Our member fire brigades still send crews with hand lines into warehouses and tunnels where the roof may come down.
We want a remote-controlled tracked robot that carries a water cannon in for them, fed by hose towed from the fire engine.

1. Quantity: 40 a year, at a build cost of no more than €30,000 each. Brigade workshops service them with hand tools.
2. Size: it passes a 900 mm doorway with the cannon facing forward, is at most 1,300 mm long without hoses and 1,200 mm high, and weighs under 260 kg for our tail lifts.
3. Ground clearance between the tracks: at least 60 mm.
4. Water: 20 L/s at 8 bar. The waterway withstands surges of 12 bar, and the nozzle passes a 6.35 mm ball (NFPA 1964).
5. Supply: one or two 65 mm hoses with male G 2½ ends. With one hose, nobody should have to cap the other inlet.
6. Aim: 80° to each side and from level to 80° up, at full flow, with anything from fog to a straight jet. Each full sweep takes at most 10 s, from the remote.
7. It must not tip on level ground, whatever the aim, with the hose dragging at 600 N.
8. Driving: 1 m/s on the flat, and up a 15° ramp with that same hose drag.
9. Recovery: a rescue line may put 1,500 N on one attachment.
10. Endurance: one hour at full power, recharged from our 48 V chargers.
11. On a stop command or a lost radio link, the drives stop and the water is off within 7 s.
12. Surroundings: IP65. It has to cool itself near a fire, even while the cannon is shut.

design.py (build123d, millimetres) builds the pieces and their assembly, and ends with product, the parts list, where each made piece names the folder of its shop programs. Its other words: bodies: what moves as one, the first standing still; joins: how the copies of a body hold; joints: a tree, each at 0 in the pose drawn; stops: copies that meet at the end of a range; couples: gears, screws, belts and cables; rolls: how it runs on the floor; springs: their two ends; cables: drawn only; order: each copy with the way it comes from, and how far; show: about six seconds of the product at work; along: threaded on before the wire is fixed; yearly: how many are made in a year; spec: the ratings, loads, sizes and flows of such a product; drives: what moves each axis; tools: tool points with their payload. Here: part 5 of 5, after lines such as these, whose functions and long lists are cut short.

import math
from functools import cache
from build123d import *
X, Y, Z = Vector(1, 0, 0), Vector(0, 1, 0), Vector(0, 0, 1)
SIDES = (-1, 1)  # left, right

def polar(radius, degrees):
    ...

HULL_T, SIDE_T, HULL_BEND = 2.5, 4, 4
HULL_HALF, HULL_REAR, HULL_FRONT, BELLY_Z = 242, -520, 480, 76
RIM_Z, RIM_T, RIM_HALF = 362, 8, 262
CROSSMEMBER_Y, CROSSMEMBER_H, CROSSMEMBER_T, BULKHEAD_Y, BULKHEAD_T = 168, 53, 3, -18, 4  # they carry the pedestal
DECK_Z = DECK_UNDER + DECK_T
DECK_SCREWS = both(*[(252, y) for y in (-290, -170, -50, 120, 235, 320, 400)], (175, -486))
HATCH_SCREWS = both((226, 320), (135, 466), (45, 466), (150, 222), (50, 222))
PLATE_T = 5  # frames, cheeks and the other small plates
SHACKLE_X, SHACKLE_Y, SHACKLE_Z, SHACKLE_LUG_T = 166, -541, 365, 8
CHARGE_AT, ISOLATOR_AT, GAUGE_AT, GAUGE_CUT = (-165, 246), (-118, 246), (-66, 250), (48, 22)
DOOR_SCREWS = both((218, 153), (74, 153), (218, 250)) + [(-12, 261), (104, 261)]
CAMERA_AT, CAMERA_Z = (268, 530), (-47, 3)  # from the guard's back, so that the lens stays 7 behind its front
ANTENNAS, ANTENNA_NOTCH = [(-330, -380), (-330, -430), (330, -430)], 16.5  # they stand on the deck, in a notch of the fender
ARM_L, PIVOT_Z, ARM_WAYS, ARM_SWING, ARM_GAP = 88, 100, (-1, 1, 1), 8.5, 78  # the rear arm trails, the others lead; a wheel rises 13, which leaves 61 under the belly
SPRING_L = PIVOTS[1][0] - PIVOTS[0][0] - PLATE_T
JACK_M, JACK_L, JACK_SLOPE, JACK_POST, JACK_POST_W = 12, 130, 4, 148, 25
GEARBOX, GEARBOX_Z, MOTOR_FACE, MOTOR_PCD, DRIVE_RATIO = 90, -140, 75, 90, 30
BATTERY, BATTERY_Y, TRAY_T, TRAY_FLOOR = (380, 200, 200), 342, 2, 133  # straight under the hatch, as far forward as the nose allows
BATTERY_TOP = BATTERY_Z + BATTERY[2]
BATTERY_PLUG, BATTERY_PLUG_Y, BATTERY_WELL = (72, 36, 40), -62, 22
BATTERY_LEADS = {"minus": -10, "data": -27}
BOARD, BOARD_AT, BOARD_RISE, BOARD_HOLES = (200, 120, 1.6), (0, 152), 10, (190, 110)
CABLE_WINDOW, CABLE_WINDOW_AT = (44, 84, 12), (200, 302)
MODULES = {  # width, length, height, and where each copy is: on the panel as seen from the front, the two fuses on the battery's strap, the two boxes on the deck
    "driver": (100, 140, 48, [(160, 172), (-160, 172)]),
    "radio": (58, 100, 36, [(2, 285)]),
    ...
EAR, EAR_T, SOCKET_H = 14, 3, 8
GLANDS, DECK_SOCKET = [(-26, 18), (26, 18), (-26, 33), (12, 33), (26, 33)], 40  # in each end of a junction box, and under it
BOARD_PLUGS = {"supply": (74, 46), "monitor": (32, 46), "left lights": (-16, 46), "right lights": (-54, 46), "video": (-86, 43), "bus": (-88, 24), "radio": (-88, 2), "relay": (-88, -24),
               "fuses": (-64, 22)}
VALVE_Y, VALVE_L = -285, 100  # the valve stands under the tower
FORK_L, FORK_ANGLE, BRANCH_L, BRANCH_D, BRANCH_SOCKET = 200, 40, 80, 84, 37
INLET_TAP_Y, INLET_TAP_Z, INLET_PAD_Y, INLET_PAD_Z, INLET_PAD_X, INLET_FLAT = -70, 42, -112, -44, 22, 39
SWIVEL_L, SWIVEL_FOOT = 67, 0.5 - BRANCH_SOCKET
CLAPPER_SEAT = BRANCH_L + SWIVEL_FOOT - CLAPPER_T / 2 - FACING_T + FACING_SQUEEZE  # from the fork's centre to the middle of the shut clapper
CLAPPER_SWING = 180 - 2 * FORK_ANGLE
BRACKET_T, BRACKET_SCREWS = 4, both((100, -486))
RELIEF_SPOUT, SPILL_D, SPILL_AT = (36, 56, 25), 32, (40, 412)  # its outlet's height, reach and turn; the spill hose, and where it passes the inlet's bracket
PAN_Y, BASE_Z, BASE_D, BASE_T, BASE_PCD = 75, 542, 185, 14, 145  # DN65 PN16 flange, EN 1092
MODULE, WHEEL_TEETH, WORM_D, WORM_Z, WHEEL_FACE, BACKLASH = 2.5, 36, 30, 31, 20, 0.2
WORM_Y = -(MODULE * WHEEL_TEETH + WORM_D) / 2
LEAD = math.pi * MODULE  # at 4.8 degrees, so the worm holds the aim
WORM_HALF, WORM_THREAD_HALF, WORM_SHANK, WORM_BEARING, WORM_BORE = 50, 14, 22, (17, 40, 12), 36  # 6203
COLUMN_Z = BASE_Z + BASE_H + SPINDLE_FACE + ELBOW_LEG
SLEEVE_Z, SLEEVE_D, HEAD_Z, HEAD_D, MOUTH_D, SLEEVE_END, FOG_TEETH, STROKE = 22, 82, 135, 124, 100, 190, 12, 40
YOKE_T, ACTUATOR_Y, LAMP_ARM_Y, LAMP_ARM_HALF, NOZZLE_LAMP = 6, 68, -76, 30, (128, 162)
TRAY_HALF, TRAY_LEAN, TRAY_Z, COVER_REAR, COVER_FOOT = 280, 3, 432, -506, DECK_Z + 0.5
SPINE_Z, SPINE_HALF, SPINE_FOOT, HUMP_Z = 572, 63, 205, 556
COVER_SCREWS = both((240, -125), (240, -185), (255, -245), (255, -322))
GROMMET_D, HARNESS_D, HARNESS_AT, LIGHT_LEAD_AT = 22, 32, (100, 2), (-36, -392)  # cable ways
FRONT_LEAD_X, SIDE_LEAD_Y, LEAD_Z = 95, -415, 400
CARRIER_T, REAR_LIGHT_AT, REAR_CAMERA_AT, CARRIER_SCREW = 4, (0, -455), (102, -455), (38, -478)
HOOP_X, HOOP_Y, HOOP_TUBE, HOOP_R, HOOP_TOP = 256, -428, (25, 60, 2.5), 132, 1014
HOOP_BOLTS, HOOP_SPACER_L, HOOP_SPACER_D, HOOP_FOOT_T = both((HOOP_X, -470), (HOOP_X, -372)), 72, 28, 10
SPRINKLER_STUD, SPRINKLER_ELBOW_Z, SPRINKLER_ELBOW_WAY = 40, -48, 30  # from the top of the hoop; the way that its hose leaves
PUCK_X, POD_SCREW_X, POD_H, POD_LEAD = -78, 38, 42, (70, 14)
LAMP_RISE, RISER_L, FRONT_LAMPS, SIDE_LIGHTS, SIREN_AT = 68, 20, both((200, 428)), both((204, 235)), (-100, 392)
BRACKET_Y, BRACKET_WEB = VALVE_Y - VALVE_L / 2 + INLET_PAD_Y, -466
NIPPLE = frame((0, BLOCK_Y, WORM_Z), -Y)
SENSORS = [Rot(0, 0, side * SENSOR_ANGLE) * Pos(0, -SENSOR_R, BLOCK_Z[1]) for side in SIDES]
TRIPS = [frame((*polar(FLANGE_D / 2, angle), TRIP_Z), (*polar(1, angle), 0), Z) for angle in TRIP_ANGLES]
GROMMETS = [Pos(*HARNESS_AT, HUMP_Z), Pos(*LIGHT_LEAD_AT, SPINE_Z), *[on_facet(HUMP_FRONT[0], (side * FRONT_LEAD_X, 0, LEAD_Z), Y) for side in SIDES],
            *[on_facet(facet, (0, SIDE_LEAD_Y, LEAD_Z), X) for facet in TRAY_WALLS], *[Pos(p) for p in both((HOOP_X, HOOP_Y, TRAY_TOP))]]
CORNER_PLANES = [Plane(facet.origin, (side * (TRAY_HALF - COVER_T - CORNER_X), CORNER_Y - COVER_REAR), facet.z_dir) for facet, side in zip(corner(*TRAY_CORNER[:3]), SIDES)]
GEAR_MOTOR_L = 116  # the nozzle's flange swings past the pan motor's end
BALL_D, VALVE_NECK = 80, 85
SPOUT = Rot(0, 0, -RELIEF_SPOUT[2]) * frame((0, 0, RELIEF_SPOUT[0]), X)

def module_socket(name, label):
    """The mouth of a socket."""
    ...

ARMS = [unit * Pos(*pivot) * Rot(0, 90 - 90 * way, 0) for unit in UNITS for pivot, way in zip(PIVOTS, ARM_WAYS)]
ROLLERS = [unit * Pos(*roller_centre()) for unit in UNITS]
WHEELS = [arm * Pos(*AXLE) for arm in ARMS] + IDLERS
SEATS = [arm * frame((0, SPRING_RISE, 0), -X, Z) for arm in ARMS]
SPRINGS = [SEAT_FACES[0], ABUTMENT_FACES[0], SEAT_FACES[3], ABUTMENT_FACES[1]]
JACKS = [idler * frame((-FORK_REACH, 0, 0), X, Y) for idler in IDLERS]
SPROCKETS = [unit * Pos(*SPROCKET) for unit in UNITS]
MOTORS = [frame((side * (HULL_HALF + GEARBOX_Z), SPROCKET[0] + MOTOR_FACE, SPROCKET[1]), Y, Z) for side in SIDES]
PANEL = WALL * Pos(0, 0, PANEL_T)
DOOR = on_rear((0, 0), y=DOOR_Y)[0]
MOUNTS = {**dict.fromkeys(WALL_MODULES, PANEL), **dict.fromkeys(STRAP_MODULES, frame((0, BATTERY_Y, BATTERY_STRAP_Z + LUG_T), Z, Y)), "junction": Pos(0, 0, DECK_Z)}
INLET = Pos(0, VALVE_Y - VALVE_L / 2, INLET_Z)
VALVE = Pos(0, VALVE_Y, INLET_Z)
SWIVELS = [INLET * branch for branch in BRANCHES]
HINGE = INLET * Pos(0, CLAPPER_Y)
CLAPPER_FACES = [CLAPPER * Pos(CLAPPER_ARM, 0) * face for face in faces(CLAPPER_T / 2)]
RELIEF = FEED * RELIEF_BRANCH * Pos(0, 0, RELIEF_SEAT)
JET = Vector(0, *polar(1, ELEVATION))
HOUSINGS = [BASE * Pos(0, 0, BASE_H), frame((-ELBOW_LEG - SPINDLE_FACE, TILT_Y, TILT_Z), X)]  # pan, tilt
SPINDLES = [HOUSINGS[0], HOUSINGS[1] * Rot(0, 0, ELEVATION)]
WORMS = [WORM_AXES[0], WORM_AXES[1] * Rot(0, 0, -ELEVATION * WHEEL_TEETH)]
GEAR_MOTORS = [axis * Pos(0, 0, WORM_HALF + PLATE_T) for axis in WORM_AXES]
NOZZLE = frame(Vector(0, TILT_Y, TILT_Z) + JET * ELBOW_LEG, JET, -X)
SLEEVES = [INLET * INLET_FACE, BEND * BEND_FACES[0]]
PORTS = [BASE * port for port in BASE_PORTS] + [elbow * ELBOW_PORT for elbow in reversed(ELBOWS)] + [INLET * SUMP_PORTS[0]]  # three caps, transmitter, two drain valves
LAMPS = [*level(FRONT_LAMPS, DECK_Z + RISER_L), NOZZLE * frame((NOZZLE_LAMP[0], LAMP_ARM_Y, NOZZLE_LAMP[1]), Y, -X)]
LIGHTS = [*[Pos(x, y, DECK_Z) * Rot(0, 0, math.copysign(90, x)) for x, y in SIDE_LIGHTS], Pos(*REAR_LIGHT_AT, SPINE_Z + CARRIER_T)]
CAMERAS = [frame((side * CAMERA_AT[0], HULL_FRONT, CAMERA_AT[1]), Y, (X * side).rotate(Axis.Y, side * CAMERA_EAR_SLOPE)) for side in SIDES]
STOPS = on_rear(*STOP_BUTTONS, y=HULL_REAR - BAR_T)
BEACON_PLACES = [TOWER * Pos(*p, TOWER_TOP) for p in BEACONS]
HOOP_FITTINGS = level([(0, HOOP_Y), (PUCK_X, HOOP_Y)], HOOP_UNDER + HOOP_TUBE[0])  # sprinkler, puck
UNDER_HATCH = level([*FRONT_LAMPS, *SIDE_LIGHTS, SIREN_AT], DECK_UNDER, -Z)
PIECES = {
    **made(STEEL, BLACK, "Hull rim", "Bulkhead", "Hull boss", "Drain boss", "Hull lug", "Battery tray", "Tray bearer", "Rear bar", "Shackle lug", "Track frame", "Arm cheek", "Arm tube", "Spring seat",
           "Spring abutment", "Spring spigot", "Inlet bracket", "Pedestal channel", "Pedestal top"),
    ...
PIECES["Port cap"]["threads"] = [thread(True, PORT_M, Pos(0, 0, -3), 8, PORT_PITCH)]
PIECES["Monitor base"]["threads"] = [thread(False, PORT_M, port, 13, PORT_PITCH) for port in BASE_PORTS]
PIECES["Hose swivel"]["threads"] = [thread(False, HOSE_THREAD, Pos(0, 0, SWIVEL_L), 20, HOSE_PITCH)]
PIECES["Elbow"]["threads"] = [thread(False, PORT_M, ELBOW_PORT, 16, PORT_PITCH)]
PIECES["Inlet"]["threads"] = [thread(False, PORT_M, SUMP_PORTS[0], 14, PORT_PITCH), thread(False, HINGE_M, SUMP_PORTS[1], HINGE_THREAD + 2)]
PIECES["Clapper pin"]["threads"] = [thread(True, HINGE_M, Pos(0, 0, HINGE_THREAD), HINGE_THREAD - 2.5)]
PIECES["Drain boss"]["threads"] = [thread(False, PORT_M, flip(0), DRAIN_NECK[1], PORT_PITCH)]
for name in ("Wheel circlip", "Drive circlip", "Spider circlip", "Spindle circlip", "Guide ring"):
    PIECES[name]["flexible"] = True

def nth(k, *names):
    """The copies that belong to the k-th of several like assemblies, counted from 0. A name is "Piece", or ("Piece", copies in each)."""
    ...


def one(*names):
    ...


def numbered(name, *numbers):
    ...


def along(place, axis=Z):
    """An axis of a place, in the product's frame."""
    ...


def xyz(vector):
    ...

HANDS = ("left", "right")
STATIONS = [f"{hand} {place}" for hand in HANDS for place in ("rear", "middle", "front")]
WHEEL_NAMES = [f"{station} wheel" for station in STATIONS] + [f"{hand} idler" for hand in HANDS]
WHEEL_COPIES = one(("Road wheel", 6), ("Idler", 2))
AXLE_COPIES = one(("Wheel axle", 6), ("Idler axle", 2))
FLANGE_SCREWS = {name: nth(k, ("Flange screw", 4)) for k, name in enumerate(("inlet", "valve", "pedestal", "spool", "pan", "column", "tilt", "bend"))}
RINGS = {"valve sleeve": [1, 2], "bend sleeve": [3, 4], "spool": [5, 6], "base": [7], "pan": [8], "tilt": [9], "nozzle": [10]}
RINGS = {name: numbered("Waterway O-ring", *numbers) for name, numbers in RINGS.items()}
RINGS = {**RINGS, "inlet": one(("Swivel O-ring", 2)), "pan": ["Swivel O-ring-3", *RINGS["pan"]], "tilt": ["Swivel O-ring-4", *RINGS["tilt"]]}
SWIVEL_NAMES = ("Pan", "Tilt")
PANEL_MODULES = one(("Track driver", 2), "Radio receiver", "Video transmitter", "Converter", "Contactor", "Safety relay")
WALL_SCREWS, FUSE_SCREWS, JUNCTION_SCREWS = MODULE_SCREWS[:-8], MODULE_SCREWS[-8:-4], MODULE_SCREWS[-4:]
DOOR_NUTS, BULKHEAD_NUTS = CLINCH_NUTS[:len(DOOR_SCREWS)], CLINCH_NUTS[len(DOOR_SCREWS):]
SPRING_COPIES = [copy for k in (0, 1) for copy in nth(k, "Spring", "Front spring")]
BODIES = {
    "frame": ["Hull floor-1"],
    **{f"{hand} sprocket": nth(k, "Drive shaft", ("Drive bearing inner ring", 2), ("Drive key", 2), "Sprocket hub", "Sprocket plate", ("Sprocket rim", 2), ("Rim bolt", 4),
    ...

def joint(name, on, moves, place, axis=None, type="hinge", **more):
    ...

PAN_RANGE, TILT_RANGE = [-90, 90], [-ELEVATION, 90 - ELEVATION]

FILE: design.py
JOINTS = [
    *[joint(f"{hand} track", "frame", f"{hand} sprocket", SPROCKETS[k], -X) for k, hand in enumerate(HANDS)],
    *[joint(f"{hand} rotor", "frame", f"{hand} rotor", MOTORS[k]) for k, hand in enumerate(HANDS)],
    *[joint(f"{station} arm", "frame", f"{station} arm", ARMS[k], range=[0, ARM_SWING]) for k, station in enumerate(STATIONS)],
    *[joint(name, f"{STATIONS[k]} arm" if k < len(STATIONS) else "frame", name, WHEELS[k], -X) for k, name in enumerate(WHEEL_NAMES)],
    *[joint(f"{hand} roller", "frame", f"{hand} roller", ROLLERS[k], -X) for k, hand in enumerate(HANDS)],
    *[joint(f"{hand} coupling", "frame", f"{hand} coupling", SWIVELS[k]) for k, hand in enumerate(HANDS)],
    joint("clapper", "frame", "clapper", HINGE, -Z, range=[0, CLAPPER_SWING], holds_by="load"),
    *[joint(f"{hand} shackle", "frame", f"{hand} shackle", Pos(SIDES[k] * SHACKLE_X, SHACKLE_Y, SHACKLE_Z), X, slack=True) for k, hand in enumerate(HANDS)],
    joint("valve", "frame", "ball", VALVE, range=[0, 90]),
    joint("pan", "frame", "turret", HOUSINGS[0], range=PAN_RANGE),
    joint("pan worm", "frame", "pan worm", WORMS[0]),
    joint("tilt", "turret", "nozzle", HOUSINGS[1], range=TILT_RANGE),
    joint("tilt worm", "turret", "tilt worm", WORMS[1]),
    joint("pattern", "nozzle", "sleeve", NOZZLE * Pos(0, 0, HEAD_Z), type="slide", range=[0, STROKE]),
]

COUPLES = [
    *[{"follows": f"{hand} rotor", "drive": f"{hand} track", "ratio": DRIVE_RATIO * SIDES[k], "between": nth(k, "Gearbox input", "Gearbox output"), "unit": True} for k,
      hand in enumerate(HANDS)],
    *[{"follows": name, "drive": f"{hand} track", "between": [copy, f"Sprocket rim-{2 * k + 1}"], "belt": f"Track-{k + 1}"}
      for k, hand in enumerate(HANDS) for name, copy in [*zip(WHEEL_NAMES, WHEEL_COPIES), (f"{hand} roller", f"Return roller-{k + 1}")] if name.startswith(hand)],
    *[{"follows": f"{name.lower()} worm", "drive": name.lower(), "ratio": -WHEEL_TEETH, "between": nth(k, "Worm", "Worm wheel")} for k, name in enumerate(SWIVEL_NAMES)],
]


def joined(how, first, others):
    return [[first, other, how] for other in others]


JOINS = [
    *joined("weld", "Hull floor-1", one(("Hull side", 2), "Hull rim", "Bulkhead", ("Tray bearer", 2), "Drain boss", "Rear bar", "Front guard")),
    *joined("weld", "Battery tray-1", one(("Tray bearer", 2))),
    *joined("press", "Hull floor-1", DOOR_NUTS),
    *joined("press", "Bulkhead-1", BULKHEAD_NUTS),
    *joined("weld", "Hull rim-1", one(("Hull side", 2), "Crossmember", "Bulkhead")),
    *joined("weld", "Rear bar-1", one(("Shackle lug", 2))),
    *[join for k in (0, 1) for join in joined("weld", f"Hull side-{k + 1}", [*one("Crossmember", "Bulkhead"), *nth(k, ("Hull boss", 4), "Hull lug")])],
    *[join for k in range(6) for name in ("Arm tube", "Spring seat") for join in joined("weld", f"{name}-{k + 1}", nth(k, ("Arm cheek", 2)))],
    *[[spigot, seat, "weld"] for spigot, seat in zip(one(("Spring spigot", 8)), one(("Spring seat", 6), ("Spring abutment", 2)))],
    *[join for k in range(6) for join in joined("press", f"Arm tube-{k + 1}", nth(k, ("Arm bush", 2)))],
    *[join for k, copy in enumerate(WHEEL_COPIES) for join in joined("press", copy, nth(k, ("Wheel bearing outer ring", 2)))],
    *[join for k, copy in enumerate(AXLE_COPIES) for join in joined("press", copy, nth(k, ("Wheel bearing inner ring", 2)))],
    *[join for k in (0, 1) for join in [
        *joined("weld", f"Fork bar-{k + 1}", nth(k, ("Fork leg", 2))),
        [*nth(k, "Drive housing", "Shaft seal"), "press"],
        *joined("glue", f"Drive housing-{k + 1}", nth(k, ("Drive bearing outer ring", 2))),  # retaining compound
        *joined("press", f"Drive shaft-{k + 1}", nth(k, ("Drive bearing inner ring", 2))),
        [*nth(k, "Sprocket hub", "Sprocket plate"), "weld"],
        *joined("press", f"Swivel housing-{k + 1}", nth(k, "Lower bearing outer ring", ("Worm bearing outer ring", 2))),
        [*nth(k, "Swivel housing", "Upper bearing outer ring"), "glue"],  # retaining compound
        *joined("press", f"Spindle-{k + 1}", nth(k, "Lower bearing inner ring", "Upper bearing inner ring")),
        *joined("press", f"Worm-{k + 1}", nth(k, ("Worm bearing inner ring", 2))),
        [*nth(k, "End plate", "Override plug"), "press"],
    ]],
    ["Monitor base-1", "Seal liner-1", "press"],
    ["Return bend-1", "Seal liner-2", "press"],
    *joined("weld", "Feed pipe-1", one(("Pipe flange", 2), "Weld outlet")),
    *joined("weld", "Pedestal channel-1", one("Pedestal foot", "Pedestal top")),
    *joined("weld", "Hoop-1", one(("Hoop foot", 2))),
    *joined("glue", "Battery tray-1", one(("Battery pad", 4))),
    *joined("glue", "Battery strap-1", numbered("Battery pad", 5, 6)),
    *joined("weld", "Cover-1", one("Cover end", ("Cover corner", 2), "Cover cap", ("Hump back", 2))),
    *joined("weld", "Cover end-1", one(("Cover corner", 2))),
    *joined("weld", "Hump-1", one("Cover cap", "Hump front", ("Hump back", 2))),
    *joined("snap", "Cover-1", numbered("Grommet", 1, 4, 5, 6, 7)),
    *joined("snap", "Hump front-1", numbered("Grommet", 2, 3)),
    ["Hump-1", "Harness grommet-1", "snap"],
    *joined("snap", "Bulkhead-1", one(("Edge trim", 2))),
    ["Rear panel-1", "Battery gauge-1", "snap"],
    ["Battery-1", "Battery plug-1", "snap"],

    # Medium thread locker, which a spanner undoes, where a screw turns with its shaft, is shaken by a wheel or the jet, or opens into the hull or the waterway.
    # The other screws without a lock nut get it too, and are not listed
    *[join for name, count, screw, each in (("Drive shaft", 2, "Shaft end bolt", 1), ("Wheel axle", 6, "Axle screw", 2), ("Pivot pin", 8, "Pivot bolt", 2),
            ("Idler axle", 2, "Idler screw", 2), ("Fork bar", 2, "Jack screw", 1))
      for k in range(count) for join in joined("glue", f"{name}-{k + 1}", nth(k, (screw, each)))],
    *joined("glue", "Baffle stem-1", one("Stem screw", "Baffle screw")),
    *[[lamp, screw, "glue"] for lamp, screw in zip([*one(("Lamp", 2), ("Work light", 2), "Siren"), "Work light-3", "Lamp-3"], one(("Riser screw", 2), ("Lamp screw", 5)))],
    *joined("glue", "Inlet-1", one(("Swivel set screw", 4), "Hose elbow", "Clapper pin")),
    *joined("glue", "Hull rim-1", one(("Pedestal screw", 4), ("Bracket screw", 2)) + nth(7, ("Deck screw", 2))),
    *joined("glue", "Deck-1", one(("Cover standoff", len(COVER_SCREWS))) + JUNCTION_SCREWS),
]


def put(copies, way=None, travel=40, **more):
    return {"put": [copies] if isinstance(copies, str) else copies, **({"from": xyz(way), "travel": travel} if way else {}), **more}


def moved(copies, *moves):
    """Several straight moves, from its place outward."""
    return {**put(copies), "path": [xyz(move) for move in moves]}


def group(name, *steps):
    return {"group": name, "steps": list(steps)}


def bearing(name, number):
    return [f"{name} bearing {ring} ring-{number}" for ring in ("inner", "outer")]


def wheel_steps(k):
    way, clips = along(WHEELS[k]), nth(k, ("Wheel circlip", 2))
    return group(WHEEL_NAMES[k], put(WHEEL_COPIES[k]), put(bearing("Wheel", 2 * k + 1), -way, 20), put(clips[0], -way, 10), put(AXLE_COPIES[k], way, 85),
                 put(bearing("Wheel", 2 * k + 2), way, 35), put(clips[1], way, 25))


def arm_steps(k):
    way, (cheeks, bushes, screws) = along(ARMS[k]), (nth(k, (name, 2)) for name in ("Arm cheek", "Arm bush", "Axle screw"))
    return [wheel_steps(k), group(
        f"{STATIONS[k]} arm", put(cheeks[0]), put(nth(k, "Arm tube", "Spring seat"), way, 20), put(nth(k, "Spring spigot"), along(SEATS[k]), 20), put(cheeks[1], way, 20),
        put(bushes[0], -way, 20), put(bushes[1], way, 20),
        put(f"@{WHEEL_NAMES[k]}", along(ARMS[k], X), 80), put(screws[0], -way, 25), put(screws[1], way, 25))]


def track_unit_steps(k):
    hand, out, frames, bolts = HANDS[k], X * SIDES[k], nth(k, ("Track frame", 2))[:: SIDES[k]], nth(k, ("Pivot bolt", 8))
    pins, inner, outer = nth(k, ("Pivot pin", 4)), bolts[1 - k::2], bolts[k::2]
    jack, (legs, screws, nuts) = along(JACKS[k]), (nth(k, (name, 2)) for name in ("Fork leg", "Idler screw", "Jack nut"))
    return [
        *[step for n in range(3) for step in arm_steps(3 * k + n)], wheel_steps(6 + k),
        group(f"{hand} tensioner", put(nth(k, "Fork bar")), put(legs[0], -X, 10), put(legs[1], X, 10), put(nth(k, "Jack screw"), jack, JACK_L + 5), put(nuts[0], -jack, 70),
              put(f"@{hand} idler", jack, 90), put(screws[0], -X, 25), put(screws[1], X, 25)),
        group(f"{hand} roller", put(pins[3]), put(nth(k, "Return roller"), out, 110)),
        group(f"{hand} abutment", put(nth(k, "Spring abutment")), put(f"Spring spigot-{7 + k}", Y, 20)),
        # Without its stop pin an arm hangs wide open: its spring goes over the spigots unloaded, and is pressed by levering the wheel up
        group(f"{hand} track unit", put(frames[0]), put(nth(k, ("Frame post", 3), "Tension post") + pins[:3], out, 20), put(inner[:3], -out, 25), put(f"@{hand} abutment", out, 20),
              *[put(f"@{station} arm", out, 110) for station in STATIONS[3 * k:3 * k + 3]], put(frames[1], out, 20), put(f"@{hand} roller", Z, 80), put(inner[3], -out, 25),
              put(outer + nth(k, ("Post bolt", 4)), out, 25), put(nth(k, "Spring", "Front spring"), Z, 100), put(nth(k, ("Stop pin", 3)), out, 125),
              put(nth(k, ("Stop pin clip", 6)), Z, 20), put(f"@{hand} tensioner", jack, 140), put(nuts[1], -jack, 45)),
        put(f"@{hand} track unit", out, 60), *[step for n, aside in enumerate((-10, -10, -80, 30), 4 * k) for step in (
            group(f"hull bolt {n + 1}", put(nth(n, "Hull bolt")), put(nth(n, "Hull bolt seal"), out, 55)), moved(f"@hull bolt {n + 1}", out * -120, Y * aside, Z * 300))],
    ]


def drive_steps(k):
    hand, out, keys, rims = HANDS[k], X * SIDES[k], nth(k, ("Drive key", 2)), nth(k, ("Sprocket rim", 2))
    return [
        group(f"{hand} gear motor", put(nth(k, "Gearbox", "Gearbox output", "Gearbox input")),
              put(nth(k, "Track motor", "Track motor rotor", "Track brake", "Track encoder"), Y, 40), put(nth(k, ("Motor screw", 4)), Y, 25)),
        moved(f"@{hand} gear motor", out * -56, Z * 300),
        group(f"{hand} shaft", put(nth(k, "Drive shaft")), put(bearing("Drive", 2 * k + 1), -out, 75), put(bearing("Drive", 2 * k + 2), out, 70)),
        group(f"{hand} drive shaft", put(nth(k, "Drive housing")), put(f"@{hand} shaft", -out, 120), put(nth(k, "Drive circlip"), -out, 60), put(nth(k, "Shaft seal"), out, 52),
              put(nth(k, "Housing O-ring", ("Screw O-ring", 4)), -out, 60), put(keys, Y, 10)),
        put(f"@{hand} drive shaft", out, 65), put(nth(k, ("Drive screw seal", 4)), out, 30), put(nth(k, ("Drive housing screw", 4)), out, 35),
        group(f"{hand} sprocket", put(nth(k, "Sprocket hub")), put(nth(k, "Sprocket plate"), out, 40), put(rims[0], -X, 40), put(rims[1], X, 40),
              put(nth(k, ("Rim bolt", 4)), X, 65), put(nth(k, ("Rim nut", 4)), -X, 20)),
        put(f"@{hand} sprocket", out, 70), put(nth(k, "Shaft end plate"), out, 20), put(nth(k, "Shaft end bolt"), out, 30),
        put(nth(k, "Track"), in_place="wound"),  # endless: with the idler run back it is hooked on from the side, wheel by wheel
        put(nth(k, ("Side plate spacer", 3)), out, 20), put(nth(k, "Side plate"), out, 20), put(nth(k, ("Side plate screw", 3)), out, 25),
    ]


def coupling_steps(k):
    way, shoes, screws = along(SWIVELS[k]), nth(k, ("Swivel shoe", 2)), nth(k, ("Swivel set screw", 2))
    return [group(f"{HANDS[k]} coupling", put(nth(k, "Hose swivel")), put(nth(k, "Hose gasket"), way, 35), put(RINGS["inlet"][k], -way, 12), put(shoes[0], -Z, 30),
                  put(shoes[1], Z, 30))], [
        put(f"@{HANDS[k]} coupling", way, 45), put(screws[0], -Z, 15), put(screws[1], Z, 15)]


def swivel_steps(k):
    """The lower bearing goes in last, pushed on both its rings."""
    name, up, worm = SWIVEL_NAMES[k].lower(), along(HOUSINGS[k]), along(WORMS[k])
    return [
        group(f"{name} spindle", put(nth(k, "Spindle")), put(bearing("Upper", k + 1), -up, 70), put(nth(k, "Wheel key"), along(SPINDLES[k], X), 8),
              put(nth(k, "Worm wheel"), -up, 55), put(RINGS[name][1], up, 12),
              *[put(copy, along(SPINDLES[k] * trip), 12) for copy, trip in zip(nth(k, ("Trip bolt", 2)), TRIPS[k:])]),
        group(f"{name} motor", put(one(f"{SWIVEL_NAMES[k]} motor", f"{SWIVEL_NAMES[k]} motor shaft")), put(nth(k, "Motor plate"), -worm, 30),
              put(nth(k, ("Gear motor screw", 4)), -worm, 15)),
        group(f"{name} swivel", put(nth(k, "Swivel housing")), put(nth(k, "Weather O-ring"), up, 10), put(f"@{name} spindle", up, 75), put(bearing("Lower", k + 1), -up, 30),
              put(nth(k, "Spindle circlip"), -up, 20), put(RINGS[name][0], -up, 12),
              put(nth(k, "Worm"), worm, 2 * WORM_HALF + 2, lead=round(LEAD, 4), at=xyz(WORMS[k].position)), put(bearing("Worm", 2 * k + 1), -worm, 16),
              put(bearing("Worm", 2 * k + 2), worm, 16),
              put(nth(k, "End plate"), -worm, 10), put(nth(2 * k, ("Plate screw", 4)), -worm, 15), put(nth(k, "Override plug"), -worm, 10),
              put(nth(k, "Grease nipple"), along(HOUSINGS[k] * NIPPLE), 10), put(nth(k, ("End sensor", 2), "Stop lug"), up, 15),
              put(nth(k, ("Sensor screw", 2), ("Stop lug screw", 2)), up, 24)),
    ]


def motor_steps(k):
    return put(f"@{SWIVEL_NAMES[k].lower()} motor", along(WORMS[k]), 25), put(nth(2 * k + 1, ("Plate screw", 4)), along(WORMS[k]), 15)


def port_steps(k, copy):
    return put(f"Port seal-{k + 1}", along(PORTS[k]), 10), put(copy, along(PORTS[k]), 16)


def sleeve_steps(k, name):
    return group(name, put(nth(k, "Joint sleeve")), put(RINGS[name][0], -along(SLEEVES[k]), 12), put(RINGS[name][1], along(SLEEVES[k]), 12))


HULL_STEPS = [
    put("Hull floor-1"), put(DOOR_NUTS, Y, 10), put("Drain boss-1", -Z, 20), put(one(("Tray bearer", 2)), Z, 300), put("Battery tray-1", Z, 300),
    put("Hull side-1", -X), put("Hull side-2", X), put(one(("Hull lug", 2), "Crossmember"), Z, 300),
    group("bulkhead", put("Bulkhead-1"), put(BULKHEAD_NUTS, -Y, 10)), put("@bulkhead", Z, 300), put("Hull rim-1", Z),
    put(nth(0, ("Hull boss", 4)), -X), put(nth(1, ("Hull boss", 4)), X), put("Rear bar-1", -Y), put(one(("Shackle lug", 2)), -Y), put("Front guard-1", Y),
]
ELECTRIC_STEPS = [
    put(one(("Stop button collar", 2), ("Stop button head", 2)), -Y, 60), put("Drain plug seal-1", -Z, 10), put("Drain plug-1", -Z, 20), put(one(("Edge trim", 2)), Y, 20),
    *[moved(copy, Y * 80, X * -side * 40, Z * 200) for copy, side in zip(one(("Panel nut", 2), ("Stop button contacts", 2)), SIDES * 2)],
    group("deck", put("Deck-1"), put(one("Fuse box", "Junction box", "Hull vent"), Z, 30), put(JUNCTION_SCREWS, Z, 12), put("Vent nut-1", -Z, 15)),
    put("Deck gasket-1", Z, 200), put(one(("Gasket ring", len(DECK_SCREWS + BRACKET_SCREWS + HATCH_SCREWS)), ("Gasket washer", 8)), Z, 10), put("@deck", Z, 200),
    put(one(("Deck screw", len(DECK_SCREWS))), Z, 20),
]
DOOR_STEPS = [
    group("rear panel", put("Rear panel-1"), put(one("Charge socket", "Isolator", "Battery gauge"), -Y, 50), put(["Socket nut-1", "Panel nut-3"], Y, 50), put("Rear panel gasket-1", Y, 50),
          put(one(("Rear panel ring", len(DOOR_SCREWS))), Y, 10)),
    moved("@rear panel", Y * -1.5, Z * -14, Y * -80), put(one(("Rear panel seal", len(DOOR_SCREWS))), -Y, 10), put(one(("Rear panel screw", len(DOOR_SCREWS))), -Y, 20),
]
CLAPPER_ENTRY = SWIVELS[1] * Pos(0, 0, CLAPPER_SEAT / polar(1, 2 * FORK_ANGLE)[0] - BRANCH_L)  # where the shut clapper's plane meets the right inlet's axis
PIPEWORK_STEPS = [
    *coupling_steps(0)[0], *coupling_steps(1)[0], sleeve_steps(0, "valve sleeve"),
    group("clapper", put("Clapper-1"), *[put(nth(k, name), along(face), 10) for name in ("Clapper facing", "Clapper washer") for k, face in enumerate(CLAPPER_FACES)],
          put("Clapper screw-1", along(CLAPPER_FACES[1]), 30), put("Clapper nut-1", along(CLAPPER_FACES[0]), 15)),
    # The clapper goes edgeways through the right socket, and is laid over on the left
    group("inlet", put("Inlet-1"), put("@clapper", along(SWIVELS[1]), 120, turn={"at": xyz(CLAPPER_ENTRY.position), "axis": xyz(-Z), "angle": 90 - 2 * FORK_ANGLE}),
          put("Clapper pin seal-1", -Z, 10), put("Clapper pin-1", -Z, 80), *port_steps(5, "Drain valve-2"),
          *coupling_steps(0)[1], *coupling_steps(1)[1], put("Hose elbow-1", Z, 15), put("Inlet bracket-1", -Z, 20), put(one(("Inlet screw", 2)), -Z, 20)),
    group("spool", put("Feed pipe-1"), put("Pipe flange-1", -Y, 20), put("Pipe flange-2", Y, 20), put("Weld outlet-1", along(RELIEF), 20), put("Relief valve-1", along(RELIEF), 20),
          put(RINGS["spool"][0], -Y, 12), put(RINGS["spool"][1], Y, 12)),
    group("pedestal", put("Pedestal foot-1"), put("Pedestal channel-1", Z, 20), put("Pedestal top-1", Z, 20)),
    group("pipework", put("Elbow-1"), *port_steps(4, "Drain valve-1"), put("@spool", -Y, 20), put(FLANGE_SCREWS["spool"], Y, 24), moved("@pedestal", Z * 11, Y * 180),
          put(FLANGE_SCREWS["pedestal"], -Z, 24),
          put(one("Valve body", "Valve ball", "Valve actuator"), -Y, 20), put(FLANGE_SCREWS["valve"], Y, 24), put("@valve sleeve", -Y, 25), put("@inlet", -Y, 20),
          put(FLANGE_SCREWS["inlet"], -Y, 24)),
    put("@pipework", Z, 200), put(one(("Pedestal screw", 4), ("Bracket screw", 2)), Z, 30),
]
COVER_STEPS = [
    group("tower", put("Tower-1"), put(one("Status lamp", "Beacon"), Z, 20), put(numbered("Panel nut", 4, 5), -Z, 250)),
    group("carrier", put("Rear carrier-1"), put("Rear camera-1", Z, 20), put("Rear camera screw-1", -Z, 20)),
    group("cover", put("Cover-1"), put("Cover end-1", -Y, 20), *[put(nth(k, "Cover corner"), facet.z_dir, 20) for k, facet in enumerate(CORNER_PLANES)],
          put("Hump-1", Y, 120), put("Hump front-1", Y, 20), put(one(("Hump back", 2), "Cover cap"), Z, 30),
          put("@tower", Z, 20), put(one(("Tower screw", 4)), -Z, 15),
          put("@carrier", Z, 20), put("Cover washer-9", -Z, 20), put("Carrier screw-1", -Z, 20), put("Carrier nut-1", Z, 15),
          put(nth(2, "Work light", "Work light lens"), Z, 20), put("Lamp washer-1", -Z, 20), put("Lamp screw-4", -Z, 25),
          *[put(copy, along(place), 12) for copy, place in zip(one("Harness grommet", ("Grommet", len(GROMMETS) - 1)), GROMMETS)]),
    put(one(("Cover standoff", len(COVER_SCREWS))), Z, 12), put("@cover", Z, 380),
    put(one("Left front pad", "Right front pad"), Z, 150), moved("Left rear pad-1", Z * 10, X * -200), moved("Right rear pad-1", Z * 10, X * 200),
    put(one(("Cover washer", len(COVER_SCREWS))), Z, 70), put(one(("Cover screw", len(COVER_SCREWS))), Z, 70),
    *[step for k, hand in enumerate(HANDS) for step in (
        group(f"{hand} lid", put(f"{hand.capitalize()} lid-1"), put(nth(k, "Latch keeper"), -Y, 10), put(nth(2 + k, ("Latch screw", 2)), -Y, 10)), put(f"@{hand} lid", -Y, 280),
        moved(nth(k, "Latch", "Latch lever", "Latch bail"), Z * 4, Y * -30), put(nth(k, ("Latch screw", 2)), -Y, 20))],
    put(one("Left fender", "Right fender"), Z, 100), put(one(("Fender strap", 4)), Z, 20), put(one(("Fender screw", 4), ("Strap screw", 8)), Z, 20),
]
HATCH_STEPS = [
    put(one(("Front camera", 2)), -Y, 20), put(one(("Camera screw", 4)), -Y, 20),
    group("electronics", put("Electronics panel-1"), put(one(("Board standoff", 6)), Y, 12), put("Controller board-1", Y, 20), put(one(("Board screw", 6)), Y, 12),
          put(PANEL_MODULES, Y, 20), put(WALL_SCREWS, Y, 12)),
    # The panel slides in through the hatch at a slant, feet first, and is stood up against the bulkhead
    put("@electronics", (Y + Z).normalized(), 720, turn={"at": [0, BULKHEAD_Y + 30, BELLY_Z + HULL_T], "axis": xyz(-X), "angle": 44}),
    moved(numbered("Electronics panel screw", 1, 2), Y * 120, Z * 150, Y * 180, Z * 150), moved(numbered("Electronics panel screw", 3, 4), Y * 300, Z * 150),
    put(one(("Battery pad", 4)), Z, 300), moved("Battery-1", Z * 253, Y * 260), put("Battery plug-1", Z, 70),
    group("strap", put("Battery strap-1"), put(numbered("Battery pad", 5, 6), -Z, 10), put(one("Main fuse", "Charge fuse"), Z, 20), put(FUSE_SCREWS, Z, 12)),
    put("@strap", Z, 60), put(one(("Lug screw", 2)), Z, 15),
    group("hatch", put("Hatch-1"), put(one(("Lamp riser", 2), ("Work light", 2), ("Work light lens", 2), "Siren"), Z, 30), put(one(("Lamp", 2), ("Lamp bezel", 2)), Z, 20),
          put(one(("Lamp screw seal", len(UNDER_HATCH))), -Z, 10), put(one(("Riser screw", 2), ("Lamp screw", 3)), -Z, 45)),
    moved("@hatch", Z * 30, Y * 330), *[moved(one((name, len(HATCH_SCREWS))), Z * 29, Y * 300) for name in ("Hatch screw seal", "Hatch screw")],
]
MONITOR_STEPS = [
    # Base and pan swivel are screwed together on the bench, and go on and come off through the hole in the hump
    *swivel_steps(0),
    group("base", put("Monitor base-1"), put("Seal liner-1", Z, 15), put(RINGS["base"], -Z, 12), *port_steps(0, "Port cap-1"), *port_steps(1, "Port cap-2"), put("@pan swivel", Z, 24),
          put(one(("Base screw", 4)), -Z, 60)),
    put("@base", Z, 60), put(one(("Base bolt", 4)), Z, 120),
    *motor_steps(0), *swivel_steps(1), sleeve_steps(1, "bend sleeve"),
    group("stem", put("Spider-1"), put("Baffle stem-1", JET, 20), put("Stem screw-1", -JET, 30)),
    group("sleeve", put("Pattern sleeve-1"), put("Sleeve lug-1", -JET, 120), put(one(("Actuator screw", 2)), -JET, 15)),
    group("yoke", put("Nozzle yoke-1"), put(one("Pattern actuator", "Pattern actuator rod"), JET, 20), put(nth(1, ("Actuator screw", 2)), -JET, 15),
          put(nth(2, "Lamp", "Lamp bezel"), along(LAMPS[2]), 20), put("Lamp screw-5", -along(LAMPS[2]), 25)),
    group("nozzle", put("Nozzle body-1"), put("@stem", -JET, 175), put("Spider circlip-1", -JET, 25), put("Baffle-1", JET, 30), put("Baffle screw-1", JET, 40),
          put(RINGS["nozzle"], -JET, 12),
          put("@yoke", JET, 190), put("Guide ring-1", JET, 115), put("Barrel O-ring-1", JET, 45), put("Guide ring-2", JET, 20), put("@sleeve", JET, 165), put("Rod screw-1", JET, 16)),
    group("arm", put("Return bend-1"), put("Seal liner-2", X, 15), put("@tilt swivel", X, 14), put(FLANGE_SCREWS["bend"], -X, 24), *motor_steps(1),
          put("Elbow-3", X, 14), put(FLANGE_SCREWS["tilt"], X, 24),
          *port_steps(2, "Port cap-3"),
          put("@nozzle", JET, 20), put(one(("Nozzle screw", 4)), -JET, 34)),
    group("monitor", put("Elbow-2"), *port_steps(3, "Pressure transmitter-1"), put("@bend sleeve", -X, 25), put("@arm", -X, 14), put(FLANGE_SCREWS["column"], X, 24)),
    put("@monitor", Z, 60), put(FLANGE_SCREWS["pan"], Z, 24),
]
HOOP_STEPS = [
    group("hoop", put("Hoop-1"), put(one(("Hoop foot", 2)), -Z, 20), put(one("Sprinkler", "Satellite antenna"), Z, 40), put(one(("Hoop nut", 2)), -Z, 20),
          put("Sprinkler elbow-1", -Z, 15), put("Hoop pod-1", -Z, 40), put(one(("Pod screw", 2)), -Z, 50)),
    put(one(("Hoop spacer", 4)), Z, 90), put("@hoop", Z, 60), put(one(("Hoop bolt", 4)), Z, 115),
    *[moved(copy, Z * -78, X * math.copysign(200, x)) for copy, (x, _) in zip(one(("Hoop bolt nut", 4)), HOOP_BOLTS)],
    put(one(("Video antenna", 2), "Command antenna"), Z, 25), put(one(("Antenna nut", 3)), -Z, 15),
    put(one(("Shackle", 2)), -Y, 40), put("Shackle pin-1", X, 35), put("Shackle pin-2", -X, 35),
]


def laid(d, body, corners):
    """A run of cable on one body, with each corner rounded to four diameters."""
    points = [Vector(corner) for corner in corners]
    ways = [(b - a).normalized() for a, b in zip(points, points[1:])]
    run = [(points[0], ways[0])]
    for point, before, after in zip(points[1:], ways, ways[1:]):
        back = 4 * d * math.tan(math.radians(before.get_angle(after)) / 2)
        run += [(point - before * back, before), (point + after * back, after)]
    run.append((points[-1], ways[-1]))
    return [[body, xyz(point), xyz(way)] for (point, way), last in zip(run, [None, *run]) if not last or (point - last[0]).dot(way) > 1]


def cable(d, finish, *corners, **runs):
    """Corners on the frame, then runs on moving bodies; between two runs it hangs in a free loop."""
    return {"d": d, "finish": finish, "through": [point for body, run in {"frame": corners, **runs}.items() if run for point in laid(d, body, run)]}


def terminal(name, label, k=0):
    """A socket of a module, or a plug of the board."""
    if name == "board":
        return (PANEL * Pos(BOARD_AT) * Pos(*BOARD_PLUGS[label], BOARD_RISE + BOARD[2])).position
    return (MOUNTS[name] * Pos(MODULES[name][3][k]) * module_socket(name, label)).position


def up_from(label):
    """From a socket on the right junction box in under the spine, and forward."""
    x, y, z = terminal("junction", label, 1)
    return [(x, y, z), (x, y, z + 22), (HARNESS_AT[0] + 12, y, z + 22), (HARNESS_AT[0], HARNESS_AT[1] - 60, z + 22)]


def ahead(y, *socket):
    """From a socket on the panel straight forward to y."""
    point = terminal(*socket)
    return [point, (point.X, y, point.Z)]


def looped(y, first, second):
    return ahead(y, *first) + ahead(y, *second)[::-1]


def by_window(y, side, column, row):
    """From y back through a window of the bulkhead: three columns, four rows."""
    x, z = side * (CABLE_WINDOW_AT[0] + 12 * column), CABLE_WINDOW_AT[1] + 19 * (row - 1.5)
    return [(x, y, z), (x, BULKHEAD_Y - 45, z)]


def under_crossmember(x, y, z):
    """From over the battery back across its edge, and down under the crossmember."""
    low = RIM_Z - CROSSMEMBER_H - 25
    return [(x, y, z), (x, BATTERY_Y - BATTERY[1] / 2 - 25, BATTERY_TOP + 9), (x, CROSSMEMBER_Y + 20, low), (x, CROSSMEMBER_Y - 15, low)]


def from_battery(label):
    return under_crossmember(BATTERY_LEADS[label], BATTERY_Y + BATTERY_PLUG_Y - BATTERY_PLUG[1] / 2, BATTERY_TOP + 9)


def to_fuse(name):
    """From the side of the battery's plug to a fuse on the strap."""
    (x, y, z), plug = terminal(name, "in"), BATTERY_Y + BATTERY_PLUG_Y - 6
    return [(math.copysign(BATTERY_PLUG[0] / 2, x), plug, BATTERY_TOP + 9), (x, plug, z), (x, y, z)]


def to_junction(k, u, v):
    """Up into the socket under a junction box."""
    x, y = MODULES["junction"][3][k]
    return [(x + u, y + v, DECK_Z - 70), (x + u, y + v, DECK_Z - 22)]


def from_gland(k, n, way, length=40):
    """Out of a junction box, forward (1) or back (-1)."""
    (x, y), (u, z) = MODULES["junction"][3][k], GLANDS[n]
    return [(x + u, y + way * (MODULES["junction"][1] / 2 + run), DECK_Z + z) for run in (SOCKET_H, SOCKET_H + length)]


def local(place, *points):
    return [(place * Pos(*point)).position for point in points]


def via(n, u, v, inside=30, outside=24):
    """Out through a grommet of the cover, off its middle by u and v."""
    return local(GROMMETS[n], (u, v, -inside), (u, v, outside))


def riser(label, u, v):
    """From the right junction box up through the cover, behind the pan motor."""
    return [*up_from(label), *via(0, u, v, 60, 16), (HARNESS_AT[0] + u, HARNESS_AT[1] - 24 + v, 612), (HARNESS_AT[0] + u, HARNESS_AT[1] - 24 + v, 650)]


def over_column(aside):
    """From near the pan axis over the column's flange and the return bend."""
    return [(0, PAN_Y - 24 + aside, COLUMN_Z + 70), (-24, PAN_Y - 32 + aside, COLUMN_Z + 55), (aside * 2 - 102, PAN_Y - 36 + aside, COLUMN_Z + 55),
            (aside * 2 - 102, PAN_Y + 30, COLUMN_Z + 42)]


RED_LEAD, LEAD_SHEATH, SIGNAL = "red rubber", "black rubber", "grey rubber"
ON_DECK, ENCODER_X = DECK_Z + 3, WORM_HALF + PLATE_T + GEAR_MOTOR_L - 5

# Rails. 48 V: battery, its plug, 100 A fuse, isolator, then the contactor to both track drivers (21 A each, 60 A peak; 16 mm2, 10 mm2 to each driver), and the contactor's fused outlet
# to the converter. The charge socket reaches the battery through a 20 A fuse and a diode, so its pins are dead. Both fuses lie on the battery's strap, under the hatch.
# 24 V, 20 A: converter to the safety relay and, by way of the controller board, to the fuse box under the left lid, where every branch has its own fuse: processor and radio 2 A (behind a
# diode and a capacitor, which carry them over a short elsewhere), video 2 A, left lights 7.5 A, right lights 5 A, nozzle lamp 3 A, sensors 1 A, bridges and valve 10 A.
# Each track driver feeds its motor by one cable, and its brake, Hall sensors and encoder by another; the board commands both over CAN. A lever on each brake frees it for towing.
# Fuse box, from the left lights plug and the video transmitter: left lamp, left and rear work lights, siren, status lamp, left camera, both video aerials; from the radio, the puck.
# Junction box, from the right lights plug, the video transmitter and the radio: right lamp, right work light, beacon, right and rear cameras, command aerial; from the monitor plug,
# the three bridges (3.5 A) for pan, tilt and pattern, the valve, the nozzle lamp and the pressure transmitter. The gear motors' cables bring back their encoders and end sensors.
# The valve has a standing 24 V (1.7 A) from behind the safety relay, which keeps its capacitor charged; two switches on the board inch it open and shut, and between them it stays put.
# The safety relay's two channels run through both stop buttons and the receiver's two stop contacts (the remote's stop button, or a lost link); its coil returns through two switches in
# series on the board, one held by the processor and one by a watchdog. Any of these drops it: that takes the torque off both drivers, opens the contactor, which sets the brakes, and takes
# the supply off the bridges and the valve, which shuts on its capacitor, as it does with a flat battery. Only the remote's start button resets it.
# Tipping. With its waterway full the robot's weight holds 920 N m about the sprockets and 800 N m to the side. The relief valve acts at once and without power, and keeps the nozzle
# under 8.5 bar, or 850 N of recoil: with a level jet and 600 N of hose that tips with 880 N m to the rear and 770 N m to the side with the hose
# 40 degrees off the tail. A hose pulling square to the side takes 880 N m, more than the weight holds: until its pull is brought down low, only the board's limits keep the robot upright.
# The board keeps a further fifth in hand: before each
# move it sums pressure, pan, elevation and slope, and neither lowers the jet nor opens the valve past that sum (on the flat, 6.5 bar with the jet level, and 8 bar from 11 degrees up).
# While water flows the brakes stay lifted and the drivers are held to 70 N m, 1330 N at the track's cord line, so that a snagged hose rolls the robot back before it lifts it.
# The leads that lie on the hatch have sealed plugs at their lamps and cameras
CABLES = [
    cable(9, RED_LEAD, *to_fuse("fuse")),
    cable(9, RED_LEAD, *under_crossmember(*terminal("fuse", "out"))[:3], *by_window(130, -1, -1, 0), *local(DOOR * Pos(ISOLATOR_AT), (5, 0, -120), (5, 0, -45))),
    cable(9, RED_LEAD, *ahead(124, "contactor", "in"), *by_window(124, -1, 0, 0), *local(DOOR * Pos(ISOLATOR_AT), (-5, 0, -120), (-5, 0, -45))),
    cable(9, LEAD_SHEATH, *from_battery("minus"), *ahead(105, "contactor", "minus")[::-1]),
    *[cable(7, RED_LEAD, *looped(106, ("contactor", "out"), ("driver", "plus", k))) for k in (0, 1)],
    *[cable(7, LEAD_SHEATH, *looped(114, ("contactor", "minus"), ("driver", "minus", k))) for k in (0, 1)],
    cable(7, LEAD_SHEATH, *looped(98, ("contactor", "aux"), ("converter", "in"))),
    cable(7, LEAD_SHEATH, *to_fuse("charge fuse")),
    cable(7, LEAD_SHEATH, *under_crossmember(*terminal("charge fuse", "out"))[:3], *by_window(160, -1, 1, 0), *local(DOOR * Pos(CHARGE_AT), (0, 0, -100), (0, 0, -30))),
    cable(4, SIGNAL, *from_battery("data"), *by_window(130, -1, -1, 2), *local(DOOR * Pos(GAUGE_AT), (0, 0, -80), (0, 0, -20))),
    cable(7, LEAD_SHEATH, *looped(76, ("board", "supply"), ("converter", "board"))),
    cable(5, LEAD_SHEATH, *looped(118, ("converter", "relay"), ("relay", "supply"))),
    *[cable(5, SIGNAL, *ahead(110, "relay", f"{hand} stop"), *by_window(110, SIDES[k], 1, 2), (SIDES[k] * 222, -380, 321), *local(STOPS[k], (0, 0, -100), (0, 0, -47)))
      for k, hand in enumerate(HANDS)],
    cable(5, SIGNAL, *looped(112, ("radio", "stop"), ("relay", "radio"))),
    *[cable(4, SIGNAL, *looped(104 + 22 * k, ("relay", f"{hand} driver"), ("driver", "torque off", k))) for k, hand in enumerate(HANDS)],
    cable(4, SIGNAL, *looped(104, ("relay", "coil"), ("contactor", "coil"))),
    cable(11, LEAD_SHEATH, *ahead(150, "board", "fuses"), *by_window(150, 1, 1, 0), (150, -250, CABLE_WINDOW_AT[1] - 60), (-60, -328, 305), *to_junction(0, 11, 0)),

    cable(5, SIGNAL, *looped(130, ("board", "relay"), ("relay", "board"))),
    cable(4, SIGNAL, *looped(64, ("board", "bus"), ("driver", "bus in", 1))),
    cable(4, SIGNAL, *looped(70, ("driver", "bus out", 1), ("driver", "bus in", 0))),
    cable(4, SIGNAL, *looped(58, ("board", "radio"), ("radio", "board"))),
    cable(4, SIGNAL, *looped(94, ("board", "video"), ("video", "board"))),
    *[cable(9, LEAD_SHEATH, *ahead(84, "driver", "motor", k), *by_window(84, side, 0, 1), *local(MOTORS[k], (46, 0, 215), (46, 0, 134))) for k, side in enumerate(SIDES)],
    *[cable(5, SIGNAL, *ahead(68, "driver", "encoder", k), *by_window(68, side, 1, 1), *local(MOTORS[k], (34, 0, 240), (34, 0, 199))) for k, side in enumerate(SIDES)],
    cable(10, LEAD_SHEATH, *ahead(102, "board", "monitor"), *by_window(102, 1, -1, 0), *to_junction(1, -6, -10)),
    *[cable(8, LEAD_SHEATH, *ahead(92, "board", f"{hand} lights"), *by_window(92, SIDES[k], -1, 1), *to_junction(k, 6 * SIDES[k], -10)) for k, hand in enumerate(HANDS)],
    *[cable(5, SIGNAL, *ahead(48 if k else 140, "video", f"{hand} cameras"), *by_window(48 if k else 140, SIDES[k], 0, 2), *to_junction(k, 0, 2)) for k, hand in enumerate(HANDS)],
    *[cable(4, SIGNAL, *ahead(124 + 8 * n, "video", f"aerial {n + 1}"), *by_window(124 + 8 * n, -1, n - 1, 3), *to_junction(0, 8 - 8 * n, 12)) for n in (0, 1)],
    cable(4, SIGNAL, *ahead(152, "radio", "satellite"), *by_window(152, -1, 1, 3), *to_junction(0, -8, 12)),
    cable(4, SIGNAL, *ahead(48, "radio", "aerial"), *by_window(48, 1, 0, 3), *to_junction(1, 0, 12)),

    *[cable(4, LEAD_SHEATH, *from_gland(k, 3, 1, 120), *via(2 + k, 0, 4.5), (side * 130, 290, ON_DECK + 6), (side * 200, 335, ON_DECK + 6),
            *local(LAMPS[k], (0, -80, LAMP_RISE), (0, -46, LAMP_RISE))) for k, side in enumerate(SIDES)],
    *[cable(4, LEAD_SHEATH, *from_gland(k, k, 1, 120), *via(2 + k, -4.5 * side, 0), *local(LIGHTS[k], (0, 55, 38), (0, 28, 38))) for k, side in enumerate(SIDES)],
    *[cable(4, LEAD_SHEATH, *from_gland(k, 1 - k, 1, 120), *via(2 + k, 4.5 * side, 0), (side * 105, 300, ON_DECK), (side * 235, 345, ON_DECK), (side * 274, 400, ON_DECK + 4),
            (side * 300, 455, 410), (side * 350, 462, 440),
            (side * 346, 450, 500), (side * 310, 408, 520), *local(CAMERAS[k], (0, 0, CAMERA_Z[0] - 26), (0, 0, CAMERA_Z[0]))) for k, side in enumerate(SIDES)],
    cable(4, LEAD_SHEATH, *from_gland(0, 4, 1, 120), *via(2, 0, -4.5), (-85, 325, ON_DECK + 6), *local(Pos(*SIREN_AT, DECK_Z), (0, -62, 82), (0, -29, 82))),
    *[cable(4, LEAD_SHEATH, *from_gland(k, n, -1, 27 - aside), *via(4 + k, 0, aside, 30, 8), (SIDES[k] * 304, y, LEAD_Z - 2), (SIDES[k] * 318, y, LEAD_Z - 2))
      for k, n, aside, (_, y) in zip((0, 0, 1), (0, 1, 0), (3, -3, 0), ANTENNAS)],
    cable(4, LEAD_SHEATH, *from_gland(0, 2, -1, 42), (-HOOP_X, HOOP_Y, 411),
          *[(u - HOOP_X + HOOP_R, HOOP_Y, v + HOOP_TOP - HOOP_R) for u, v in (polar(HOOP_R + 2, 170 - 17.5 * n) for n in range(5))], (PUCK_X - 6, HOOP_Y, HOOP_TOP)),
    cable(8, "blue plastic", *local(INLET * Pos(0, INLET_TAP_Y, INLET_TAP_Z), (20, 0, 12), (44, 0, 12)), (150, HOOP_Y, 390), (HOOP_X, HOOP_Y, 390),
          *[(u + HOOP_X - HOOP_R, HOOP_Y + 2.5 * n, v + HOOP_TOP - HOOP_R) for n, (u, v) in enumerate(polar(HOOP_R + 2, 10 + 17.5 * n) for n in range(5))],
          (90, HOOP_Y + POD_LEAD[1], HOOP_TOP + 1), (56, HOOP_Y + 16, HOOP_TOP - 24),
          *local(HOOP_FITTINGS[0] * Rot(0, 0, SPRINKLER_ELBOW_WAY), (34, 0, SPRINKLER_ELBOW_Z), (20, 0, SPRINKLER_ELBOW_Z))),  # sprinkler hose
    cable(SPILL_D, LEAD_SHEATH, *local(RELIEF * SPOUT, (0, 0, RELIEF_SPOUT[1]), (0, 0, RELIEF_SPOUT[1] + 70)),
          *[(SPILL_AT[0], y, SPILL_AT[1]) for y in (BRACKET_WEB + 45, COVER_REAR + 10)]),  # spill hose: the relief valve discharges over the tail
    cable(5, LEAD_SHEATH, *from_gland(1, 2, 1, 40), (100, VALVE_Y + 53, 440), (72, VALVE_Y + 16, 500), *local(VALVE, (34, 16, 60), (34, 16, VALVE_NECK))),
    *[cable(3, LEAD_SHEATH, *from_gland(k, 2 + 2 * k, 1, 25), (side * 110, VALVE_Y + 38, 425), (side * 70, VALVE_Y, 505), (side * 47, VALVE_Y, 550), (side * 47, VALVE_Y, 752),
            *local(BEACON_PLACES[k], (0, 0, -34), (0, 0, -14))) for k, side in enumerate(SIDES)],
    cable(4, LEAD_SHEATH, *from_gland(0, 4, -1, 25), (-110, LIGHT_LEAD_AT[1] - 20, 420), (-70, LIGHT_LEAD_AT[1], 480), *via(1, -3, 0, 30, 52), *local(LIGHTS[2], (-39, 28, 49))),
    cable(4, LEAD_SHEATH, *from_gland(1, 2, -1, 25), (125, LIGHT_LEAD_AT[1] - 20, 415), (80, LIGHT_LEAD_AT[1] + 20, 440), (-62, LIGHT_LEAD_AT[1] + 20, 440), (-62, LIGHT_LEAD_AT[1], 500), *via(1, 3, 0, 30, 22),
          (40, LIGHT_LEAD_AT[1], 594),
          *local(Pos(*REAR_CAMERA_AT, SPINE_Z + CARRIER_T), (0, 60, 43), (0, 25, 43))),

    cable(5, LEAD_SHEATH, *up_from("pan"), *via(0, 7, 5, 60, 22), *local(GEAR_MOTORS[0], (0, 42, GEAR_MOTOR_L - 7), (0, 19, GEAR_MOTOR_L - 7))),
    cable(4, LEAD_SHEATH, *riser("pressure", 4, -3), turret=[(24, PAN_Y, COLUMN_Z + 101), (9.5, PAN_Y, COLUMN_Z + 101)]),
    cable(5, LEAD_SHEATH, *riser("tilt", -1, -5), turret=over_column(0) + local(HOUSINGS[1], (0, 66, 32), (52, 52, 32)) + local(GEAR_MOTORS[1], (-55, 0, 58), (-20.5, 0, 58))),
    cable(4, LEAD_SHEATH, *riser("pattern", -5.5, -1), turret=over_column(5) + local(HOUSINGS[1], (-12, 64, 46), (2, 80, 46)),
          nozzle=local(NOZZLE, (30, ACTUATOR_Y, 40), (16, ACTUATOR_Y, 40))),
    cable(4, LEAD_SHEATH, *riser("lamp", -2, 4), turret=over_column(-5) + local(HOUSINGS[1], (0, 65, 20), (36, 56, 20), (50, 68, 20)),
          nozzle=local(LAMPS[2], (0, -58, LAMP_RISE), (0, -46, LAMP_RISE))),
    *[cable(3, SIGNAL, **{body: local(housing * sensor, (0, -6.5, 7)) + local(housing, (1.35 * x, -101 - x / 5, 62), (ENCODER_X - 23, -101 - x / 5, 50), (ENCODER_X, -101 - x / 5, WORM_Z + x / 4),
                                      (ENCODER_X, WORM_Y - 18.6, WORM_Z + x / 4))})
      for body, housing in zip(("frame", "turret"), HOUSINGS) for sensor in SENSORS for x in [sensor.position.X]],
]

NOZZLE_TIP = (NOZZLE * Pos(0, 0, SLEEVE_END)).position

product = {
    "name": "Tracked firefighting robot with an electric water monitor",
    "yearly": 40,
    "pieces": PIECES,
    "bodies": BODIES,
    "joins": JOINS,
    "joints": JOINTS,
    "stops": [{"joint": f"{station} arm", "at": end, "between": [f"Arm cheek-{2 * k + 1}", f"Stop pin-{k + 1}"]} for k, station in enumerate(STATIONS) for end in (0, ARM_SWING)]
    + [{"joint": "clapper", "at": end, "between": nth(k, "Clapper facing", "Hose swivel")} for k, end in enumerate((0, CLAPPER_SWING))],
    "couples": COUPLES,
    "springs": [{"copy": SPRING_COPIES[k], "from": [ends_[0], xyz(SPRINGS[k].position)], "to": [ends_[1], xyz((SPRINGS[k] * Pos(0, 0, SPRING_L)).position)]}
                for k, ends_ in enumerate(pair for hand in HANDS for pair in ((f"{hand} rear arm", f"{hand} middle arm"), ("frame", f"{hand} front arm")))],
    "drives": [
        *[{"joint": f"{hand} track", "by": nth(k, "Track motor", "Track motor rotor"), "rated": 85, "peak": 200, "speed": 600, "brake": True} for k, hand in enumerate(HANDS)],
        {"joint": "pan", "by": one("Pan motor", "Pan motor shaft"), "rated": 40, "peak": 60, "speed": 23},
        {"joint": "tilt", "by": one("Tilt motor", "Tilt motor shaft"), "rated": 65, "peak": 90, "speed": 11},
        {"joint": "pattern", "by": one("Pattern actuator", "Pattern actuator rod"), "rated": 400, "peak": 400, "speed": 5},
        {"joint": "valve", "by": one("Valve actuator", "Valve ball"), "rated": 50, "peak": 50, "speed": 18},
    ],
    "tools": [{"on": "Nozzle body-1", "at": xyz(NOZZLE_TIP), "payload_kg": 1}],  # the water in the nozzle
    "rolls": {"along": [0, 1, 0], "wheels": [[f"{hand} track", f"Sprocket rim-{2 * k + 1}"] for k,
            hand in enumerate(HANDS)]},  # it runs on the tracks, which these rims drive
    "cables": CABLES,
    "order": [*HULL_STEPS, *track_unit_steps(0), *track_unit_steps(1), *drive_steps(0), *drive_steps(1), *ELECTRIC_STEPS, *PIPEWORK_STEPS, *COVER_STEPS, *MONITOR_STEPS,
              *HATCH_STEPS, *HOOP_STEPS, *DOOR_STEPS],
    "show": [
        {"move": {"roll": 400, "valve": 90}, "seconds": 1.4},
        {"light": True, "move": {"pan": 50, "tilt": 40, "valve": 0}, "seconds": 1.4},
        {"move": {"pan": -50, "pattern": STROKE}, "seconds": 1.8},
        {"move": {"pan": 0, "tilt": 0, "pattern": 0}, "seconds": 1.4},
    ],
    "spec": {
        "grams": 200000,
        "volts": 48, "watts": 2400, "ip": 65, "run_hours": 1,
        "mates": [[copy, "G2 1/2"] for copy in one(("Hose swivel", 2))],
        "flows": [{"of": "water", "bar": 8, "in": xyz((SWIVELS[1] * Pos(0, 0, SWIVEL_L - 10)).position), "out": xyz((NOZZLE * Pos(0, 0, SLEEVE_END - 3)).position),
                   "open": {"valve": 0}, "shut": {"valve": 90}, "bore": 26}],
        "loads": [{"on": "Nozzle body-1", "newtons": 900, "way": xyz(-JET), "at": xyz(NOZZLE.position)},  # recoil
                  {"on": "Shackle lug-1", "newtons": 1500, "way": [0, -1, 0], "at": [-SHACKLE_X, SHACKLE_Y, SHACKLE_Z]},
                  {"on": "Hose swivel-2", "newtons": 600, "way": [0, -1, 0], "at": xyz(SWIVELS[1].position)},  # drag of the hose
                  *[{"in": copy, "bar": 12} for copy in ("Inlet-1", "Elbow-2", "Return bend-1")]],
    },
}
